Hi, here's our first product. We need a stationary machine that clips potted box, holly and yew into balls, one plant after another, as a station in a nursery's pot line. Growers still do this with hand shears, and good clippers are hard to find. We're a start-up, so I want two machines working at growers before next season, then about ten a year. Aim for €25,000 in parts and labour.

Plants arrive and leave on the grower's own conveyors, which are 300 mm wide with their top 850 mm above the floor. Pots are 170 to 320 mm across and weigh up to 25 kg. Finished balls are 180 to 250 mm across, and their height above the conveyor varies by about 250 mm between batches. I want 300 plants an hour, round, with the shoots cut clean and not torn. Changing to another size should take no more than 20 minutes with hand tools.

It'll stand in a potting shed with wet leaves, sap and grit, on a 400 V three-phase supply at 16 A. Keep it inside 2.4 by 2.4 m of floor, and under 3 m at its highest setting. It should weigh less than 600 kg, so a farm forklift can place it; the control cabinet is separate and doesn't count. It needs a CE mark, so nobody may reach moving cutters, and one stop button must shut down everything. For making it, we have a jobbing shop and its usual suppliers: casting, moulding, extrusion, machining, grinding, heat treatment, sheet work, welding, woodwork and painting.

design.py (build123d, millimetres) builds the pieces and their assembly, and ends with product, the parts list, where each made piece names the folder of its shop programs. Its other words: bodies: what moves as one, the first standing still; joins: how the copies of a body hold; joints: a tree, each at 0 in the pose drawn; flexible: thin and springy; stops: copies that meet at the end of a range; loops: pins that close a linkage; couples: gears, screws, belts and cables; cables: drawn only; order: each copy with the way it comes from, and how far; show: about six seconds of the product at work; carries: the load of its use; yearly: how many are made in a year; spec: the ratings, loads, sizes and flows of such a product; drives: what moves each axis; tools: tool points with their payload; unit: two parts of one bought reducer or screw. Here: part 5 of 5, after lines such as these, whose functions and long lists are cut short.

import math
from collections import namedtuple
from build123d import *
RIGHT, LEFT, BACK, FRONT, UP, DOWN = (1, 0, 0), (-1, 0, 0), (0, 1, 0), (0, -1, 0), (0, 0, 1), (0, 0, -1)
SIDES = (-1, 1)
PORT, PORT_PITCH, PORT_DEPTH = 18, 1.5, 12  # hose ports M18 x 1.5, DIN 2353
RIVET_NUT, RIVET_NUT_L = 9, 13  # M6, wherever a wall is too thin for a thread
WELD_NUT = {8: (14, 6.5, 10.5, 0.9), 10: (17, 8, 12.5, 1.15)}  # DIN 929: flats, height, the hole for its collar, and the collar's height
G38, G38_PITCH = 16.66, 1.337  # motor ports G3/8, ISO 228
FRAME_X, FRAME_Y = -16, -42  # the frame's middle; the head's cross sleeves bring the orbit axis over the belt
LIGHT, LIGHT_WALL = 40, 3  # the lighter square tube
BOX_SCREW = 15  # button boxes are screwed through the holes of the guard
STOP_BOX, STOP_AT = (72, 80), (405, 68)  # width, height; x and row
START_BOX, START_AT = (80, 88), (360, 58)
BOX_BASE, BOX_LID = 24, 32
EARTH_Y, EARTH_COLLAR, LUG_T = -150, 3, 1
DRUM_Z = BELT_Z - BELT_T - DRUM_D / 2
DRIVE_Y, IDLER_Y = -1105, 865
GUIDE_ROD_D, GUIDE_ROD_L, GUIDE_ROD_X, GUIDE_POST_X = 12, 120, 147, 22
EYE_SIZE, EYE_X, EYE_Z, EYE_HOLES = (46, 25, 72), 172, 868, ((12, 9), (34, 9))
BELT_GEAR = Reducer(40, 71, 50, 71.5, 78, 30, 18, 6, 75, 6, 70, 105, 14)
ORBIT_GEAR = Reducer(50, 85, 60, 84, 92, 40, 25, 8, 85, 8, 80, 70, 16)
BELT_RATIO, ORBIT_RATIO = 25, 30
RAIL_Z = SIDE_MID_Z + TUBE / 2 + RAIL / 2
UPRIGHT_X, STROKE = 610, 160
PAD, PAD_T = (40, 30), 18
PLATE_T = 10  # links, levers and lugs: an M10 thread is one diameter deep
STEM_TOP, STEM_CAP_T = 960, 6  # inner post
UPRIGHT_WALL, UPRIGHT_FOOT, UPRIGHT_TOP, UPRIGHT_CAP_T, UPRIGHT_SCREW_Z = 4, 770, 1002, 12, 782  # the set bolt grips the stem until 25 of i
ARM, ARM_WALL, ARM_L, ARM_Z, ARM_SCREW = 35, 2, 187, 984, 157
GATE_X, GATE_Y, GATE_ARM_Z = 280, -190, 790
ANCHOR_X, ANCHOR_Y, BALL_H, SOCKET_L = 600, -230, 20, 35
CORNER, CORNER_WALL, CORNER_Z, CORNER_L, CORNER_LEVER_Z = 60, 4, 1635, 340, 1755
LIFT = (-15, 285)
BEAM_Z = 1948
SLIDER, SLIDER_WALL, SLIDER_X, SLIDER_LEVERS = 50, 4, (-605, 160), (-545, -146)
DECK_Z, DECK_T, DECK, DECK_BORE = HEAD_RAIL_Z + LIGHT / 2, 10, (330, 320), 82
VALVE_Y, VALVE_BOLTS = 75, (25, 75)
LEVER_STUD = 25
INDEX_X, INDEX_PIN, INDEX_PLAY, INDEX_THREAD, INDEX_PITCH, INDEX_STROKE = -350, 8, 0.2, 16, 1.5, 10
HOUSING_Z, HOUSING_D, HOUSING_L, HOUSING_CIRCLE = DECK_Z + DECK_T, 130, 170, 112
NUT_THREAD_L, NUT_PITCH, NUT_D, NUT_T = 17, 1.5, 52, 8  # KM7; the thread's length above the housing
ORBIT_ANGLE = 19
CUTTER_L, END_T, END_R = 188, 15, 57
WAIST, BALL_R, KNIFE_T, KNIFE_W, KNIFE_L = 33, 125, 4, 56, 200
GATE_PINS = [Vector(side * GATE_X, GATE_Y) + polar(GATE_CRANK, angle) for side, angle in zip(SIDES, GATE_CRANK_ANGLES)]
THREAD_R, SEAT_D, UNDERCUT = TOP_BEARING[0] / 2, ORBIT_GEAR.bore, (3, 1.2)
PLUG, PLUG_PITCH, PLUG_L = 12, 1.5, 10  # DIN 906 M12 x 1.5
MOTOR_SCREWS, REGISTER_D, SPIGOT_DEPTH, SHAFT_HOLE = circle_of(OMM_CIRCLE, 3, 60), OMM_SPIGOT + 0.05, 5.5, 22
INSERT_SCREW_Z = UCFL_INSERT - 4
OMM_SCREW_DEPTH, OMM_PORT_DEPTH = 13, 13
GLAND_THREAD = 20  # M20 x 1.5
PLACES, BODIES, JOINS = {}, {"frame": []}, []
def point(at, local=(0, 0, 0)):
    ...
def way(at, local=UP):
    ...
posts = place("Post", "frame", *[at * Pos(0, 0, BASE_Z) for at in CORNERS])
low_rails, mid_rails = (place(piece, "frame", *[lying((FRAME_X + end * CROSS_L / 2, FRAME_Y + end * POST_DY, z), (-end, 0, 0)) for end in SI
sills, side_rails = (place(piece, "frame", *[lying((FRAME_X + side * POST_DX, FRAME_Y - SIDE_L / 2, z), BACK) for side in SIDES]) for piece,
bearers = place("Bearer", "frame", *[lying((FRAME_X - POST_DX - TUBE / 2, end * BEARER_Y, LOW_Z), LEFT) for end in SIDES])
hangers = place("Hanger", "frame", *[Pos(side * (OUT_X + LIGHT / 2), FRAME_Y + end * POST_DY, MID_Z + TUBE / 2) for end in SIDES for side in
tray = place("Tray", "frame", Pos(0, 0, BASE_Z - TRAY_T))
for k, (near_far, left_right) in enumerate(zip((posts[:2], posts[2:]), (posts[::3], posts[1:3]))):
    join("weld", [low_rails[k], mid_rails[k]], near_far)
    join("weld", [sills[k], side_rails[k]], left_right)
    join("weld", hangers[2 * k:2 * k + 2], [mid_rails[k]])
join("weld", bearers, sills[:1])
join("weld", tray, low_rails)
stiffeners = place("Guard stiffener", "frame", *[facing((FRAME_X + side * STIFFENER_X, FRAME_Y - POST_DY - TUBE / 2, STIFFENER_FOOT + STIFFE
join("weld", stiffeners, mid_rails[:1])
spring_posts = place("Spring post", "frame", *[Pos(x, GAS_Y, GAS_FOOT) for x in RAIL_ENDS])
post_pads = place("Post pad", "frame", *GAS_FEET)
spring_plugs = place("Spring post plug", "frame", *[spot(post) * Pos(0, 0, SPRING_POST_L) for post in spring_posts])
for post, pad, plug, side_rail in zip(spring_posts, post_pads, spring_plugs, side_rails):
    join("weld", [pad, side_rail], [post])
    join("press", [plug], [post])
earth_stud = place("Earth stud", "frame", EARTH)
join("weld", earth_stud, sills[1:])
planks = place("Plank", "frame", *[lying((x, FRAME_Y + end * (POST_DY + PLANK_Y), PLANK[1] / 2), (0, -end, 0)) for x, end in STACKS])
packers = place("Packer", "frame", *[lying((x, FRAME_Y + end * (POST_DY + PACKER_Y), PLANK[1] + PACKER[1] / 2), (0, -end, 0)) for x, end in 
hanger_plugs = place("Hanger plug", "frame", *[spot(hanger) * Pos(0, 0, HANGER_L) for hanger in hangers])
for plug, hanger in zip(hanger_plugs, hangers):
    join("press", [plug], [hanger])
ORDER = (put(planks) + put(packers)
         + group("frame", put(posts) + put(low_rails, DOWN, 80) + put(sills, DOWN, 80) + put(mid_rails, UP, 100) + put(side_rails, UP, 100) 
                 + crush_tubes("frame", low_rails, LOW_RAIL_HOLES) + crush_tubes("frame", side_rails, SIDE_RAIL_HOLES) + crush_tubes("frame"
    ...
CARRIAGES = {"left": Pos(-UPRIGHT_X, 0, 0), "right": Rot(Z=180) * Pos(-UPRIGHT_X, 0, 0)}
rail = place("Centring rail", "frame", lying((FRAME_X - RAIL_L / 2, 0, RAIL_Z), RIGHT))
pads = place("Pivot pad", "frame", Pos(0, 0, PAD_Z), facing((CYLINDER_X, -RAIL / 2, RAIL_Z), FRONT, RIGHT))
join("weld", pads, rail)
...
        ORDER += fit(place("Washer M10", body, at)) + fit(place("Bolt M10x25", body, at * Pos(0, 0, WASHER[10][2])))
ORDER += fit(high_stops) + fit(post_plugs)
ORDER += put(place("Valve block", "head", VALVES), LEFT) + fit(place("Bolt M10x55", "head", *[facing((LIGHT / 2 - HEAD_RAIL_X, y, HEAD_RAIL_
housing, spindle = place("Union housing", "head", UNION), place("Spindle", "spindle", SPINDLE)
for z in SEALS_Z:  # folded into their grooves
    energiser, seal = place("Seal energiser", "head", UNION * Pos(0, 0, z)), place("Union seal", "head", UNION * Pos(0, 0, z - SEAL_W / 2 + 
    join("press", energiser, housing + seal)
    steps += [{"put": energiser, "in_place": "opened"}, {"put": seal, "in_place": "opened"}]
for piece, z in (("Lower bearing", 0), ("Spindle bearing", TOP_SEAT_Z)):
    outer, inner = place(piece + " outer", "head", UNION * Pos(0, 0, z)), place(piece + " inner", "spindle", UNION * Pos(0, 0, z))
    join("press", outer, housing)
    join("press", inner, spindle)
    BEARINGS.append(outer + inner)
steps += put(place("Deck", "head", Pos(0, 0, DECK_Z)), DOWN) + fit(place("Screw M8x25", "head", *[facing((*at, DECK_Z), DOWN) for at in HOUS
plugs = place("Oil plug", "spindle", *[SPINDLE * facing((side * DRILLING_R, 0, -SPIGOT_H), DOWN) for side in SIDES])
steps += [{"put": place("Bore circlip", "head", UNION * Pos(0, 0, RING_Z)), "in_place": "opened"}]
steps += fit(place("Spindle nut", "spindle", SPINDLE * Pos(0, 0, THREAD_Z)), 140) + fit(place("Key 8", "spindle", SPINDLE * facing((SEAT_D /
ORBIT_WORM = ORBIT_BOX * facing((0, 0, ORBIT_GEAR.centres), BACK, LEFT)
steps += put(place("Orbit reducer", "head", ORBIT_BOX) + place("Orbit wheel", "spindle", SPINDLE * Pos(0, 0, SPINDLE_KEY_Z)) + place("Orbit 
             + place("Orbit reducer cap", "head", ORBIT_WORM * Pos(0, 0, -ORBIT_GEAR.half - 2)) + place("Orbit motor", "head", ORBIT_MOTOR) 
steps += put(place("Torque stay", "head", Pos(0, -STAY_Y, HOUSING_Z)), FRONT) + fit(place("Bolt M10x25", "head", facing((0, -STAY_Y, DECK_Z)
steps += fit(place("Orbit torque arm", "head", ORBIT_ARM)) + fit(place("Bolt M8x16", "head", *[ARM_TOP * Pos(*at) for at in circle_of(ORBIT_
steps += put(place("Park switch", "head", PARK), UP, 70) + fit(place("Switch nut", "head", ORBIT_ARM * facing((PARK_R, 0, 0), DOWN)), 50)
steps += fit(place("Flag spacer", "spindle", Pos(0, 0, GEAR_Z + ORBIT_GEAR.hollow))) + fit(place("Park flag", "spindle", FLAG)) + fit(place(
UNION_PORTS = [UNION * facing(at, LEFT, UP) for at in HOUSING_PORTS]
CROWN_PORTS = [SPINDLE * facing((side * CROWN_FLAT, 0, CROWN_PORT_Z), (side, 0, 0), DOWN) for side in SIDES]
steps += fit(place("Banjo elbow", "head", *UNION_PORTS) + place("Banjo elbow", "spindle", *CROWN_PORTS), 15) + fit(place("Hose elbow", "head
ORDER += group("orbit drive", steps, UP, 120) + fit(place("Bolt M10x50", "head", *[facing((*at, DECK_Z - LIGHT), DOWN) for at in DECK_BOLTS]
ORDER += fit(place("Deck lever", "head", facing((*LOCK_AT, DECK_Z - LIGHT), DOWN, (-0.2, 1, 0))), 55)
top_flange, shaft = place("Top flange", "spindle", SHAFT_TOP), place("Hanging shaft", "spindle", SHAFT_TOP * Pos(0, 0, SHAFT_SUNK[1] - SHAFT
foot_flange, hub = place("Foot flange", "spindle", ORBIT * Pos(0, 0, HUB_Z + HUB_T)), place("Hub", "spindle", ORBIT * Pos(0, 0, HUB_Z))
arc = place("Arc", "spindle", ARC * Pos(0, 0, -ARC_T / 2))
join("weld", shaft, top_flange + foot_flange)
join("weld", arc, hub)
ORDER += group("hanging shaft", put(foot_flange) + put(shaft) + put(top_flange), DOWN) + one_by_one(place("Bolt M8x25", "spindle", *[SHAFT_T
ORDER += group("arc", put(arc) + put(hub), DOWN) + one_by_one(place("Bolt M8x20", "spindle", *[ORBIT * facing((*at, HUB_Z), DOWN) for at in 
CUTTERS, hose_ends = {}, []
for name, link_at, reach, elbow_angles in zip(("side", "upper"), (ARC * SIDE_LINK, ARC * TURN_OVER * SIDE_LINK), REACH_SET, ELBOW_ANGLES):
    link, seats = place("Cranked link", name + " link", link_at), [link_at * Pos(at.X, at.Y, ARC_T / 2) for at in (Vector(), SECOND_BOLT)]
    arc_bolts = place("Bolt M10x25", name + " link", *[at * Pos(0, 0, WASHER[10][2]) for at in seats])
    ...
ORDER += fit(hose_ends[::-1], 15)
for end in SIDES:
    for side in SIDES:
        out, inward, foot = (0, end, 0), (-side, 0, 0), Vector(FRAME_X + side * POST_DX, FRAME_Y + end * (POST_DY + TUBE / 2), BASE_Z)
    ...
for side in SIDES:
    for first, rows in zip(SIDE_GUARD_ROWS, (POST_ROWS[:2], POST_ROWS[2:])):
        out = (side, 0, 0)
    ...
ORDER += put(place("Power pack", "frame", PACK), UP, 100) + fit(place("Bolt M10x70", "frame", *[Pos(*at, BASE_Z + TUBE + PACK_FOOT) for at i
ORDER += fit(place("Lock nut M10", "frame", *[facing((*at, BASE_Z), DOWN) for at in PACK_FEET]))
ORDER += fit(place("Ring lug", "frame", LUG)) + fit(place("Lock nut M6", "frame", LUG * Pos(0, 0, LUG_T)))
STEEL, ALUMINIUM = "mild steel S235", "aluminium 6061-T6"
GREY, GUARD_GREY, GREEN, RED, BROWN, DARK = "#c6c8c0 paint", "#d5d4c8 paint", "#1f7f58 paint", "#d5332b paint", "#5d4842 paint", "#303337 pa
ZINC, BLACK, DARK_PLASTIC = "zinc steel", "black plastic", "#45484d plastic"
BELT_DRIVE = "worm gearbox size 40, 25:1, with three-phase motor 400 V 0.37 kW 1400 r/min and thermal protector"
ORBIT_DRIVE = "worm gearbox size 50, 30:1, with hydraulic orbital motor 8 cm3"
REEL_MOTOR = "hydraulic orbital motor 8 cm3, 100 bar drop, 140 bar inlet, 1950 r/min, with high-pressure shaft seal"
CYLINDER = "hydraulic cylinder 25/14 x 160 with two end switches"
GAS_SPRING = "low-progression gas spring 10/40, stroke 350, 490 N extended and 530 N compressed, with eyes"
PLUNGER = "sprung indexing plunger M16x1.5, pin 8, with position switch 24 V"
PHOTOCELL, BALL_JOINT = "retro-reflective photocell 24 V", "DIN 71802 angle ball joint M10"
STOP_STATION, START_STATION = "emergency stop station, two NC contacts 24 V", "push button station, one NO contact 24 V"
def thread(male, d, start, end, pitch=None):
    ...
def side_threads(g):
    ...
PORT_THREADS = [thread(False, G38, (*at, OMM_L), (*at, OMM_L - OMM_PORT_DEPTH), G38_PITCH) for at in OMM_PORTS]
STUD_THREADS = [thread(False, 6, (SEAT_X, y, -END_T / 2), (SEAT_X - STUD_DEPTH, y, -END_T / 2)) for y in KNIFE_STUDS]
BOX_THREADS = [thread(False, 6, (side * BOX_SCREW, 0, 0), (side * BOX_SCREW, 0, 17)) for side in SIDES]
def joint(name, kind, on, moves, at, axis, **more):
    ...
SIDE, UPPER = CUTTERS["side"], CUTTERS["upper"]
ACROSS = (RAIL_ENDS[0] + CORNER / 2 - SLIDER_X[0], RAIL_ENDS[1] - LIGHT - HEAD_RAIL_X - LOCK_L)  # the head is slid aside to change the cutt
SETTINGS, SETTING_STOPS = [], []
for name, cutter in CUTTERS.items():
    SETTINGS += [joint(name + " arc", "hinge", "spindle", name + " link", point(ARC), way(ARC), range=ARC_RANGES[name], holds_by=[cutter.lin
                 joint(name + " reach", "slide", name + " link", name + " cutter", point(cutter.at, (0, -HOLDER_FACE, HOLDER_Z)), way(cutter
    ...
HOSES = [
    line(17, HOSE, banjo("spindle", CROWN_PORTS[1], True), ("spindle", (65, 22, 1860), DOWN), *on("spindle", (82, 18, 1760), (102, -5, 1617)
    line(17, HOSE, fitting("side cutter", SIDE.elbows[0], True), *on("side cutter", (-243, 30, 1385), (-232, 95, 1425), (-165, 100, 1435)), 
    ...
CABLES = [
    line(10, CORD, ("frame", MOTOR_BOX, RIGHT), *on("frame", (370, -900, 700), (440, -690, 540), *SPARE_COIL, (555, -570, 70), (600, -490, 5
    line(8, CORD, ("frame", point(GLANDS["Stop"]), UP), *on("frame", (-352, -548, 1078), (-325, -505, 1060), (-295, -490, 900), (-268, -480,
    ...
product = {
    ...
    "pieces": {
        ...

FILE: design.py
        "Drum tube": {"folder": "drum_tube", "material": STEEL, "finish": ZINC},
        "Drum disc": {"folder": "drum_disc", "material": STEEL, "finish": ZINC},
        "Drive shaft": {"folder": "drive_shaft", "material": "structural steel S355", "finish": ZINC},
        "Idler shaft": {"folder": "idler_shaft", "material": "structural steel S355", "finish": ZINC},
        "Torque arm": {"folder": "torque_arm", "material": STEEL, "finish": ZINC},
        "Torque pin": {"folder": "torque_pin", "material": STEEL, "finish": GREY},
        "Leg": {"folder": "leg", "material": STEEL, "finish": GREY},
        "Leg tie": {"folder": "leg_tie", "material": STEEL, "finish": GREY},
        "Guide rod": {"folder": "guide_rod", "material": "stainless steel 304", "finish": "stainless steel"},
        "Sensor bracket": {"folder": "sensor_bracket", "material": STEEL, "finish": ZINC},
        "Reflector plate": {"folder": "reflector_plate", "material": STEEL, "finish": ZINC},
        "Centring rail": {"folder": "centring_rail", "material": STEEL, "finish": DARK},
        "Pivot pad": {"folder": "pivot_pad", "material": STEEL, "finish": DARK},
        "Carriage": {"folder": "carriage", "material": STEEL, "finish": DARK},
        "Slide shoe": {"folder": "slide_shoe", "material": "acetal (POM)", "finish": "black plastic"},
        "Carriage lug": {"folder": "carriage_lug", "material": STEEL, "finish": DARK},
        "Rocker": {"folder": "rocker", "material": STEEL, "finish": ZINC},
        "Centring link": {"folder": "centring_link", "material": STEEL, "finish": ZINC},
        "Pivot bush": {"folder": "pivot_bush", "material": "phosphor bronze", "finish": "bronze"},
        "Spacer": {"folder": "spacer", "material": "free-cutting steel 11SMnPb30", "finish": ZINC},
        "Stem": {"folder": "stem", "material": STEEL, "finish": DARK},
        "Stem cap": {"folder": "stem_cap", "material": STEEL, "finish": DARK},
        "Upright": {"folder": "upright", "material": STEEL, "finish": BROWN},
        "Upright cap": {"folder": "upright_cap", "material": STEEL, "finish": BROWN},
        "Arm tube": {"folder": "arm_tube", "material": STEEL, "finish": BROWN},
        "Arm bar": {"folder": "arm_bar", "material": STEEL, "finish": BROWN},
        "Prong": {"folder": "prong", "material": STEEL, "finish": BROWN},
        "Prong pad": {"folder": "prong_pad", "material": "HDPE", "finish": "#2e2f31 plastic"},
        "Gate plate": {"folder": "gate_plate", "material": STEEL, "finish": GREY},
        "Gate arm": {"folder": "gate_arm", "material": STEEL, "finish": GREY},
        "Gate sleeve": {"folder": "gate_sleeve", "material": STEEL, "finish": GREY},
        "Left gate post": {"folder": "left_gate_post", "material": STEEL, "finish": ZINC},
        "Right gate post": {"folder": "right_gate_post", "material": STEEL, "finish": ZINC},
        "Collar": {"folder": "collar", "material": STEEL, "finish": GREY},
        "Gate lever": {"folder": "gate_lever", "material": STEEL, "finish": GREY},
        "Gate crank": {"folder": "gate_crank", "material": STEEL, "finish": GREY},
        "Gate link": {"folder": "gate_link", "material": STEEL, "finish": ZINC},
        "Anchor arm": {"folder": "anchor_arm", "material": STEEL, "finish": GREY},
        "Anchor post": {"folder": "anchor_post", "material": STEEL, "finish": GREY},
        "Anchor cap": {"folder": "anchor_cap", "material": STEEL, "finish": GREY},
        "Corner sleeve": {"folder": "corner_sleeve", "material": STEEL, "finish": GREEN},
        "Lever boss": {"folder": "lever_boss", "material": STEEL, "finish": GREEN},
        "Cross beam": {"folder": "cross_beam", "material": STEEL, "finish": GREEN},
        "Side beam": {"folder": "side_beam", "material": STEEL, "finish": GREEN},
        "Cross sleeve": {"folder": "cross_sleeve", "material": STEEL, "finish": GREEN},
        "Index pad": {"folder": "index_pad", "material": STEEL, "finish": GREEN},
        "Head rail": {"folder": "head_rail", "material": STEEL, "finish": GREEN},
        "Lock lug": {"folder": "lock_lug", "material": STEEL, "finish": GREEN},
        "Head crush tube": {"folder": "crush_tube_40", "material": STEEL, "finish": GREEN},
        "Post pad": {"folder": "pivot_pad", "material": STEEL, "finish": GREY},
        "Beam pad": {"folder": "pivot_pad", "material": STEEL, "finish": GREEN},
        "Deck": {"folder": "deck", "material": STEEL, "finish": BROWN},
        "Union housing": {"folder": "union_housing", "material": "structural steel S355", "finish": RED},
        "Spindle": {"folder": "spindle", "material": "steel C45", "finish": "blackened steel"},
        "Orbit torque arm": {"folder": "orbit_torque_arm", "material": STEEL, "finish": ZINC},
        "Torque stay": {"folder": "torque_stay", "material": STEEL, "finish": ZINC},
        "Flag spacer": {"folder": "flag_spacer", "material": "free-cutting steel 11SMnPb30", "finish": ZINC},
        "Park flag": {"folder": "park_flag", "material": STEEL, "finish": ZINC},
        "Top flange": {"folder": "top_flange", "material": STEEL, "finish": RED},
        "Hanging shaft": {"folder": "hanging_shaft", "material": STEEL, "finish": RED},
        "Foot flange": {"folder": "foot_flange", "material": STEEL, "finish": RED},
        "Hub": {"folder": "hub", "material": STEEL, "finish": RED},
        "Arc": {"folder": "arc", "material": "structural steel S355", "finish": RED},
        "Cranked link": {"folder": "cranked_link", "material": "structural steel S355", "finish": RED},
        "Clamp plate": {"folder": "clamp_plate", "material": STEEL, "finish": RED},
        "Motor holder": {"folder": "motor_holder", "material": STEEL, "finish": RED},
        "Motor end plate": {"folder": "motor_end_plate", "material": ALUMINIUM, "finish": "aluminium", "threads": STUD_THREADS},
        "Bearing end plate": {"folder": "bearing_end_plate", "material": ALUMINIUM, "finish": "aluminium", "threads": STUD_THREADS},
        "Reel guard": {"folder": "reel_guard", "material": STEEL, "finish": RED},
        "Knife": {"folder": "knife", "material": "wear steel 450 HB", "finish": RED},
        "Blade": {"folder": "blade", "material": "steel C45", "finish": RED},
        "Reel spider": {"folder": "reel_spider", "material": STEEL, "finish": RED},
        "Reel disc": {"folder": "reel_disc", "material": STEEL, "finish": RED},
        "Reel axle": {"folder": "reel_axle", "material": "structural steel S355", "finish": RED},
        "Wrap washer": {"folder": "wrap_washer", "material": STEEL, "finish": RED},
        "Setting tab": {"folder": "setting_tab", "material": STEEL, "finish": RED},
        "Bolt M6x16": {"bought": "ISO4017 M6x16"},
        "Bolt M8x16": {"bought": "ISO4017 M8x16"},
        "Bolt M8x20": {"bought": "ISO4017 M8x20"},
        "Bolt M8x25": {"bought": "ISO4017 M8x25"},
        "Bolt M8x45": {"bought": "ISO4017 M8x45"},
        "Bolt M10x20": {"bought": "ISO4017 M10x20"},
        "Bolt M10x25": {"bought": "ISO4017 M10x25"},
        "Bolt M10x35": {"bought": "ISO4017 M10x35"},
        "Bolt M10x45": {"bought": "ISO4017 M10x45"},
        "Bolt M10x50": {"bought": "ISO4017 M10x50"},
        "Bolt M10x55": {"bought": "ISO4017 M10x55"},
        "Bolt M10x70": {"bought": "ISO4017 M10x70"},
        "Bolt M10x130": {"bought": "ISO4017 M10x130"},
        "Screw M4x12": {"bought": "ISO4762 M4x12"},
        "Screw M5x12": {"bought": "ISO4762 M5x12", "finish": ZINC},
        "Screw M6x16": {"bought": "ISO4762 M6x16"},
        "Screw M6x25": {"bought": "ISO4762 M6x25"},
        "Screw M8x25": {"bought": "ISO4762 M8x25"},
        "Screw M8x90": {"bought": "ISO4762 M8x90"},
        "Sunk screw M5x25": {"bought": "ISO10642 M5x25", "finish": ZINC},
        "Set screw M6x6": {"bought": "ISO4026 M6x6"},
        "Set screw M8x8": {"bought": "ISO4026 M8x8"},
        "Stud M6x35": {"bought": "ISO4026 M6x35"},
        "Knife dowel": {"bought": "ISO2338 5x24"},
        "Lock nut M10": {"bought": "ISO7040 M10"},
        "Nut M10": {"bought": "ISO4032 M10"},
        "Thin nut M10": {"bought": "ISO4035 M10"},
        "Switch nut": {"bought": "ISO4035 M12x1"},
        "Lock nut M6": {"bought": "ISO7040 M6"},
        "Lock nut M8": {"bought": "ISO7040 M8"},
        "Washer M8": {"bought": "ISO7089 M8"},
        "Washer M10": {"bought": "ISO7089 M10"},
        "Tie rod": {"bought": "ROD M10x230"},
        "Union seal": {"bought": "PTFE rotary seal ring for a 45 shaft, 300 bar", "finish": "#4a4038 plastic", "material": "PTFE", "grams": 2, "flexible": True},
        "Seal energiser": {"bought": "ORING 48x2.65", "material": "rubber NBR"},
        "Reel bearing outer": {"bought": "ball bearing 6004-2RS C3, 20 x 42 x 12", "finish": "steel", "material": "bearing steel", "grams": 47},
        "Reel bearing inner": {"bought": "ball bearing 6004-2RS C3, 20 x 42 x 12", "finish": "steel", "material": "bearing steel", "grams": 22},
        "Spindle bearing outer": {"bought": "ball bearing 6207-2RS, 35 x 72 x 17", "finish": "steel", "material": "bearing steel", "grams": 200},
        "Spindle bearing inner": {"bought": "ball bearing 6207-2RS, 35 x 72 x 17", "finish": "steel", "material": "bearing steel", "grams": 90},
        "Lower bearing outer": {"bought": "ball bearing 6010-2RS, 50 x 80 x 16", "finish": "steel", "material": "bearing steel", "grams": 175},
        "Lower bearing inner": {"bought": "ball bearing 6010-2RS, 50 x 80 x 16", "finish": "steel", "material": "bearing steel", "grams": 85},
        "Weld nut M8": {"bought": "DIN 929 weld nut M8", "finish": DARK, "material": "steel", "grams": 5, "threads": [thread(False, 8, (0, 0, -WELD_NUT[8][3]), (0, 0, WELD_NUT[8][1]))]},
        "Weld nut M10": {"bought": "DIN 929 weld nut M10", "finish": GREEN, "material": "steel", "grams": 10, "threads": [thread(False, 10, (0, 0, -WELD_NUT[10][3]), (0, 0, WELD_NUT[10][1]))]},
        "Weld stud M10x25": {"bought": "ISO 13918 weld stud M10x25", "finish": ZINC, "material": "steel", "grams": 13, "threads": [thread(True, 10, (0, 0, 4), (0, 0, 25))]},
        "Flange screw": {"bought": "DIN 6921 flange screw M6x16", "finish": ZINC, "material": "steel", "grams": 7, "threads": [thread(True, 6, (0, 0, 0), (0, 0, -16))]},
        "Rivet nut": {"bought": "blind rivet nut M6, flush head", "finish": ZINC, "material": "steel", "grams": 3, "threads": [thread(False, 6, (0, 0, -4), (0, 0, -RIVET_NUT_L))]},
        "Earth stud": {"bought": "welded earthing stud M6 with contact collar", "finish": "copper", "material": "steel", "grams": 6, "threads": [thread(True, 6, (0, 0, EARTH_COLLAR), (0, 0, EARTH_COLLAR + 11))]},
        "Ring lug": {"bought": "DIN 46234 ring terminal M6 for 6 mm2", "finish": "nickel", "material": "copper", "grams": 2},
        "Spring post plug": {"bought": "ribbed plug for 40 x 40 tube", "finish": BLACK, "material": "LDPE", "grams": 10},
        "Hanger plug": {"bought": "ribbed plug for 40 x 40 tube", "finish": "#c6c8c0 plastic", "material": "LDPE", "grams": 10},
        "Leg plug": {"bought": "ribbed plug for 30 x 30 tube", "finish": "#c6c8c0 plastic", "material": "LDPE", "grams": 6},
        "Gas spring": {"bought": GAS_SPRING, "finish": DARK, "material": "steel", "grams": 950},
        "Gas spring rod": {"bought": GAS_SPRING, "finish": "chrome", "material": "steel", "grams": 300},
        "Coach screw": {"bought": "DIN 571 coach screw 10x130", "finish": ZINC, "material": "steel", "grams": 72, "threads": [thread(True, 10, (0, 0, -100), (0, 0, -130), -4.5)]},
        "Circlip": {"bought": "DIN 471 circlip 18 x 1.2", "finish": "blackened steel", "material": "spring steel", "grams": 1},
        "Bore circlip": {"bought": "DIN 472 circlip 72 x 2.5", "finish": "blackened steel", "material": "spring steel", "grams": 20, "flexible": True},
        "Key 6": {"bought": "DIN 6885 A key 6x6x45", "finish": "steel", "material": "steel", "grams": 12},
        "Key 8": {"bought": "DIN 6885 A key 8x7x45", "finish": "steel", "material": "steel", "grams": 19},
        "Spindle nut": {"bought": "KM7 bearing locknut M35x1.5, self-locking", "finish": "steel", "material": "steel", "grams": 55, "threads": [thread(False, 2 * THREAD_R, (0, 0, 0), (0, 0, NUT_T), NUT_PITCH)]},
        "Oil plug": {"bought": "DIN 906 sealing plug M12x1.5", "finish": ZINC, "material": "steel", "grams": 6, "threads": [thread(True, PLUG, (0, 0, 0), (0, 0, -PLUG_L), PLUG_PITCH)]},
        "Knife spring": {"bought": "stack of DIN 2093 disc springs 12.5 x 6.2 x 0.7, preloaded", "finish": "blackened steel", "material": "spring steel", "grams": 4},
        "Post plug": {"bought": "ribbed plug for 50 x 50 tube", "finish": BLACK, "material": "LDPE", "grams": 15},
        "Levelling foot": {"bought": "levelling foot 76 with insert for 30 x 30 tube", "finish": BLACK, "material": "PA6", "grams": 130},
        "Clamp lever": {"bought": "adjustable clamp lever M10x25", "finish": "#26282b paint", "material": "steel", "grams": 140, "threads": [thread(True, 10, (0, 0, 0), (0, 0, -LEVER_STUD))]},
        "Deck lever": {"bought": "adjustable clamp lever M10x50", "finish": "#26282b paint", "material": "steel", "grams": 155, "threads": [thread(True, 10, (0, 0, 0), (0, 0, -LIGHT - DECK_T))]},
        "Index plunger": {"bought": PLUNGER, "finish": "stainless steel", "material": "stainless steel", "grams": 55, "threads": [thread(True, INDEX_THREAD, (0, 0, 0), (0, 0, -PAD_T - SLIDER_WALL), INDEX_PITCH)]},
        "Index pin": {"bought": PLUNGER, "finish": BLACK, "material": "steel", "grams": 35},
        "Height screw": {"bought": "DIN 99 ball lever with M12 screw", "finish": BROWN, "material": "steel", "grams": 160, "threads": [thread(True, 12, (0, 0, 0), (0, 0, 50))]},
        "Belt": {"bought": "fabric conveyor belt 300 x 3 with a hard, smooth TPU cover for accumulation (friction 0.3), 4191 long, spliced on the machine", "finish": "#1f242b rubber", "material": "TPU", "grams": 4200},
        "Flange bearing": {"bought": "flanged bearing unit UCFL204", "finish": "#5b8fc4 paint", "material": "cast iron", "grams": 340},
        "Bearing insert": {"bought": "flanged bearing unit UCFL204", "finish": "steel", "material": "bearing steel", "grams": 120, "threads": [thread(False, 6, (0, 10, INSERT_SCREW_Z), (0, 14.5, INSERT_SCREW_Z))]},
        "Belt reducer": {"bought": BELT_DRIVE, "finish": "#2468b8 paint", "material": "aluminium", "grams": 1400, "threads": side_threads(BELT_GEAR)},
        "Belt wheel": {"bought": BELT_DRIVE, "finish": "bronze", "material": "bronze", "grams": 650},
        "Belt worm": {"bought": BELT_DRIVE, "finish": "steel", "material": "steel", "grams": 240},
        "Reducer cap": {"bought": BELT_DRIVE, "finish": BLACK, "material": "steel", "grams": 15},
        "Belt motor": {"bought": BELT_DRIVE, "finish": "#80847f paint", "material": "aluminium", "grams": 4600},
        "Belt motor rotor": {"bought": BELT_DRIVE, "finish": "steel", "material": "steel", "grams": 1500},
        "Guide bracket": {"bought": "conveyor side guide bracket for 12 rod", "finish": "#33353a plastic", "material": "PA6-GF30", "grams": 60, "threads": [thread(False, 6, (GUIDE_POST_X, 0, 6), (GUIDE_POST_X, 0, 13))]},
        "Rail clamp": {"bought": "guide rail clamp for 12 rod", "finish": "#3d3f42 plastic", "material": "PA6-GF30", "grams": 25},
        "Photocell": {"bought": PHOTOCELL, "finish": BLACK, "material": "PBT", "grams": 90, "threads": [thread(False, 4, (x, 0, z), (x, 12, z)) for x, z in EYE_HOLES]},
        "Photocell cover": {"bought": PHOTOCELL, "finish": "#e6dfc0 plastic", "material": "PBT", "grams": 25},
        "Reflector": {"bought": "prism reflector 50 x 60, self-adhesive", "finish": "#cfd2d4 plastic", "material": "acrylic", "grams": 18},
        "Cylinder barrel": {"bought": CYLINDER, "finish": DARK, "material": "steel", "grams": 1100},
        "Cylinder ram": {"bought": CYLINDER, "finish": "chrome", "material": "steel", "grams": 380},
        "Gate bush": {"bought": "flanged polymer bush 40 x 44 x 30", "finish": DARK_PLASTIC, "material": "PA6", "grams": 13},
        "Grease nipple": {"bought": "DIN 71412 A grease nipple M6", "finish": ZINC, "material": "steel", "grams": 3, "threads": [thread(True, 6, (0, 0, 0), (0, 0, -5))]},
        "Ball stud": {"bought": BALL_JOINT, "finish": ZINC, "material": "steel", "grams": 28, "threads": [thread(True, 10, (0, 0, 0), (0, 0, -PLATE_T))]},
        "Ball socket": {"bought": BALL_JOINT, "finish": ZINC, "material": "steel", "grams": 50, "threads": [thread(False, 10, (SOCKET_L - 20, 0, 0), (SOCKET_L, 0, 0))]},

        "Orbit reducer": {"bought": ORBIT_DRIVE, "finish": RED, "material": "aluminium", "grams": 2100, "threads": side_threads(ORBIT_GEAR)},
        "Orbit wheel": {"bought": ORBIT_DRIVE, "finish": "bronze", "material": "bronze", "grams": 1150},
        "Orbit worm": {"bought": ORBIT_DRIVE, "finish": "steel", "material": "steel", "grams": 270},
        "Orbit reducer cap": {"bought": ORBIT_DRIVE, "finish": BLACK, "material": "steel", "grams": 15},
        "Orbit motor": {"bought": ORBIT_DRIVE, "finish": RED, "material": "cast iron", "grams": 1650, "threads": PORT_THREADS},
        "Orbit motor shaft": {"bought": ORBIT_DRIVE, "finish": "steel", "material": "steel", "grams": 380},
        "Reel motor": {"bought": REEL_MOTOR, "finish": RED, "material": "cast iron", "grams": 1550, "threads": PORT_THREADS + [thread(False, 6, (*at, 0), (*at, OMM_SCREW_DEPTH)) for at in MOTOR_SCREWS]},
        "Reel motor shaft": {"bought": REEL_MOTOR, "finish": "steel", "material": "steel", "grams": 380},
        "Hose elbow": {"bought": "90 degree swivel hose fitting DN10 with G3/8 adapter", "finish": "#a39c82 paint", "material": "steel", "grams": 130, "threads": [thread(True, G38, (0, 0, 0), (0, 0, -10), G38_PITCH)]},
        "Banjo elbow": {"bought": "banjo hose fitting DN10, M18x1.5, with sealing rings", "finish": ZINC, "material": "steel", "grams": 140, "threads": [thread(True, PORT, (0, 0, 0), (0, 0, -10), PORT_PITCH)]},
        "Hose clamp": {"bought": "multiple hose clamp for 20, 20 and 10", "finish": BLACK, "material": "PP", "grams": 120},
        "Valve block": {"bought": "hydraulic manifold with solenoid valves 24 V 1.2 A for reels, orbit and bypass, priority flow control, 15 l/min reel flow regulator, cross-port reliefs, run-down check and junction box", "finish": "#3b423e paint", "material": "aluminium", "grams": 6000, "threads": [thread(False, 10, (0, y - VALVE_Y, 0), (-20, y - VALVE_Y, 0)) for y in VALVE_BOLTS]},
        "Power pack": {"bought": "hydraulic power pack 400 V 5.5 kW, 20 l/min at 140 bar, 50 l tank, air cooler 3 kW with 230 V fan and thermostat, with the clamp's solenoid and reducing valves and its 10 bar pressure switch, filled", "finish": GREEN, "material": "steel", "grams": 98000},
        "Park switch": {"bought": "inductive switch M12x1, 4 mm range, 24 V PNP", "finish": "nickel", "material": "brass", "grams": 25, "threads": [thread(True, 12, (0, 0, 0), (0, 0, -45), 1)]},
        "Stop box base": {"bought": STOP_STATION, "finish": DARK_PLASTIC, "material": "PC", "grams": 60, "threads": BOX_THREADS + [thread(False, GLAND_THREAD, (0, STOP_BOX[1] / 2, BOX_BASE / 2), (0, STOP_BOX[1] / 2 - 8, BOX_BASE / 2), 1.5)]},
        "Stop box lid": {"bought": STOP_STATION, "finish": "#f2cf1d plastic", "material": "PC", "grams": 60},
        "Stop button": {"bought": STOP_STATION, "finish": "#d9604f plastic", "material": "PC", "grams": 70},
        "Start box base": {"bought": START_STATION, "finish": DARK_PLASTIC, "material": "PC", "grams": 70, "threads": BOX_THREADS + [thread(False, GLAND_THREAD, (0, START_BOX[1] / 2, BOX_BASE / 2), (0, START_BOX[1] / 2 - 8, BOX_BASE / 2), 1.5)]},
        "Start box lid": {"bought": START_STATION, "finish": "#e8e8e2 plastic", "material": "PC", "grams": 70},
        "Start button": {"bought": START_STATION, "finish": BLACK, "material": "PC", "grams": 35},
        "Cable gland": {"bought": "cable gland M20x1.5", "finish": "#e4e4e0 plastic", "material": "PA6", "grams": 10, "threads": [thread(True, GLAND_THREAD, (0, 0, 0), (0, 0, -8), 1.5)]},
        "Terminal box": {"bought": "terminal box IP65 with glands and a 400 V 16 A multipole inlet", "finish": "#c4c6c4 plastic", "material": "PC", "grams": 1400, "threads": [thread(False, 6, (side * 4 * BOX_SCREW, 0, 0), (side * 4 * BOX_SCREW, 0, 17)) for side in SIDES]},
    },
    "bodies": BODIES,
    "joins": JOINS,
    "joints": [
        joint("belt", "hinge", "frame", "drive drum", (0, DRIVE_Y, DRUM_Z), LEFT),
        joint("idler", "hinge", "frame", "idler drum", (0, IDLER_Y, DRUM_Z), LEFT),
        joint("belt rotor", "hinge", "frame", "belt rotor", point(WORM), BACK),
        joint("centring", "slide", "frame", "left carriage", (-UPRIGHT_X, 0, RAIL_Z), RIGHT, range=[0, STROKE]),  # the pot, or the end of the cylinder, stops it
        joint("right carriage", "slide", "frame", "right carriage", (UPRIGHT_X, 0, RAIL_Z), LEFT),
        joint("rocker", "hinge", "frame", "rocker", (0, 0, ROCKER_Z), UP),
        joint("left link", "hinge", "left carriage", "left link", LUG_PIN + (0, 0, LINK_Z), UP),
        joint("right link", "hinge", "rocker", "right link", -ROCKER_PIN + (0, 0, LINK_Z), UP),
        *[joint(hand + " arm height", "slide", hand + " carriage", hand + " upright", point(at, (0, 0, UPRIGHT_SCREW_Z)), UP, range=[0, STEM_TOP + STEM_CAP_T - UPRIGHT_FOOT], comes_out=True,
                holds_by=[ARMS[hand].upright_bolt, ARMS[hand].stem]) for hand, at in CARRIAGES.items()],
        *[joint(hand + " arm reach", "slide", hand + " upright", hand + " arm", point(at, (ARM_L, 0, ARM_Z)), way(at, RIGHT), range=[0, ARM_L], comes_out=True, holds_by=[ARMS[hand].bar_bolt, ARMS[hand].bar])
          for hand, at in CARRIAGES.items()],
        joint("right gate", "hinge", "frame", "right gate", (GATE_X, GATE_Y, GATE_ARM_Z), UP),
        joint("gate rod", "hinge", "right carriage", "gate rod", BALLS[1], UP),  # a ball joint that only swings level
        joint("left gate", "hinge", "frame", "left gate", (-GATE_X, GATE_Y, GATE_ARM_Z), UP),
        joint("gate link", "hinge", "right gate", "gate link", GATE_PINS[1] + (0, 0, GATE_LINK_Z), UP),
        joint("head height", "slide", "frame", "head frame", (FRAME_X, FRAME_Y, CORNER_LEVER_Z), UP, range=LIFT, holds_by=[height_levers[0], posts[0]]),
        joint("head across", "slide", "head frame", "head", (0, FRAME_Y, BEAM_Z), RIGHT, range=ACROSS, holds_by=[across_levers[0], cross_beams[0]], after={"head index": INDEX_STROKE}),
        joint("head index", "slide", "head", "index pin", point(INDEX), FRONT, range=[0, INDEX_STROKE], holds_by=index_pin + plunger),
        joint("orbit", "hinge", "head", "spindle", (0, 0, HOUSING_Z), UP),
        joint("orbit rotor", "hinge", "head", "orbit rotor", point(ORBIT_WORM), BACK),
        *SETTINGS,
    ],
    "stops": [
        {"joint": "head height", "at": LIFT[0], "between": [corner_sleeves[0], low_stops[0]]},
        {"joint": "head height", "at": LIFT[1], "between": [corner_sleeves[0], high_stops[0]]},
        {"joint": "head across", "at": ACROSS[0], "between": [cross_sleeves[0], corner_sleeves[0]]},
        {"joint": "head across", "at": ACROSS[1], "between": [lock_lug[0], side_beams[1]]},
        *[{"joint": "head index", "at": at, "between": index_pin + plunger} for at in (0, INDEX_STROKE)],
        *[{"joint": hand + " arm height", "at": 0, "between": [arm.height_screw, arm.stem_cap]} for hand, arm in ARMS.items()],
        *[{"joint": hand + " arm reach", "at": 0, "between": [arm.bar, arm.upright]} for hand, arm in ARMS.items()],
        *SETTING_STOPS,
    ],
    "loops": [
        {"between": ["left link", "rocker"], "at": list(ROCKER_PIN + (0, 0, LINK_Z)), "axis": UP},
        {"between": ["right link", "right carriage"], "at": list(-LUG_PIN + (0, 0, LINK_Z)), "axis": UP},
        {"between": ["gate rod", "right gate"], "at": list(BALLS[0]), "axis": UP, "type": "ball"},
        {"between": ["gate link", "left gate"], "at": list(GATE_PINS[0] + (0, 0, GATE_LINK_Z)), "axis": UP},
    ],
    "couples": [
        {"follows": "idler", "drive": "belt", "between": drum_tubes[::-1], "belt": belt[0]},
        {"follows": "belt rotor", "drive": "belt", "ratio": BELT_RATIO, "between": ["Belt worm-1", "Belt wheel-1"], "unit": True},
        {"follows": "orbit rotor", "drive": "orbit", "ratio": ORBIT_RATIO, "between": ["Orbit worm-1", "Orbit wheel-1"], "unit": True},
    ],
    "drives": [
        {"joint": "belt", "by": ["Belt motor-1", "Belt motor rotor-1"], "rated": 40, "peak": 65, "speed": 336},
        {"joint": "centring", "by": barrel + ram, "rated": 400, "peak": 670, "speed": 160},  # 12 to 20 bar on the rod side: 130 to 220 N at each V, after the shoes' friction
        {"joint": "orbit", "by": ["Orbit motor-1", "Orbit motor shaft-1"], "rated": 35, "peak": 43, "speed": 114},  # the reliefs open at 22 bar; from rest that gives 23, and seals and shoots take 14
        *[{"joint": name + " reel", "by": [cutter.motor, cutter.shaft], "rated": 5, "peak": 8, "speed": 11250} for name, cutter in CUTTERS.items()],  # 45 bar each, and 72 at the peak
    ],
    "tools": [{"on": cutter.knife, "at": point(cutter.at, (WAIST, 0, -CUTTER_L / 2)), "payload_kg": 2} for cutter in CUTTERS.values()],  # the shoots' drag; the 25 kg pot rides on the belt
    "carries": [{"on": bed, "newtons": 250}],
    "cables": HOSES + CABLES,
    "order": ORDER,
    "show": [
        {"move": {"belt": 270, "orbit": -ORBIT_ANGLE}, "seconds": 0.8, "steady": True},
        {"move": {"centring": STROKE}, "seconds": 1},
        {"move": {"orbit": 360 - ORBIT_ANGLE, "side reel": 3600, "upper reel": 3600}, "seconds": 3.2, "steady": True},
        {"move": {"centring": 0}, "seconds": 1},
        {"move": {"belt": 540}, "seconds": 0.8, "steady": True},
    ],
    "spec": {
        "grams": 425000,
        "volts": 400,
        "watts": 6200,
        "loads": [*[{"on": cutter.knife, "newtons": newtons, "way": way(cutter.at, BACK), "at": point(cutter.at, (WAIST, 0, -CUTTER_L / 2))}
                    for cutter, newtons in ((SIDE, 400), (UPPER, 610))],  # a jam: the orbit's peak, 103 and 67 from its axis
                  {"on": ARMS["right"].bar, "newtons": 220, "way": RIGHT}, {"in": housing[0], "bar": 140}],
        "flows": [{"of": "hydraulic oil", "bar": 140, "in": point(fixed, (0, 0, 5)), "out": point(turning, (0, 0, 5)), "bore": 5} for fixed, turning in zip(UNION_PORTS, CROWN_PORTS)],
    },
}
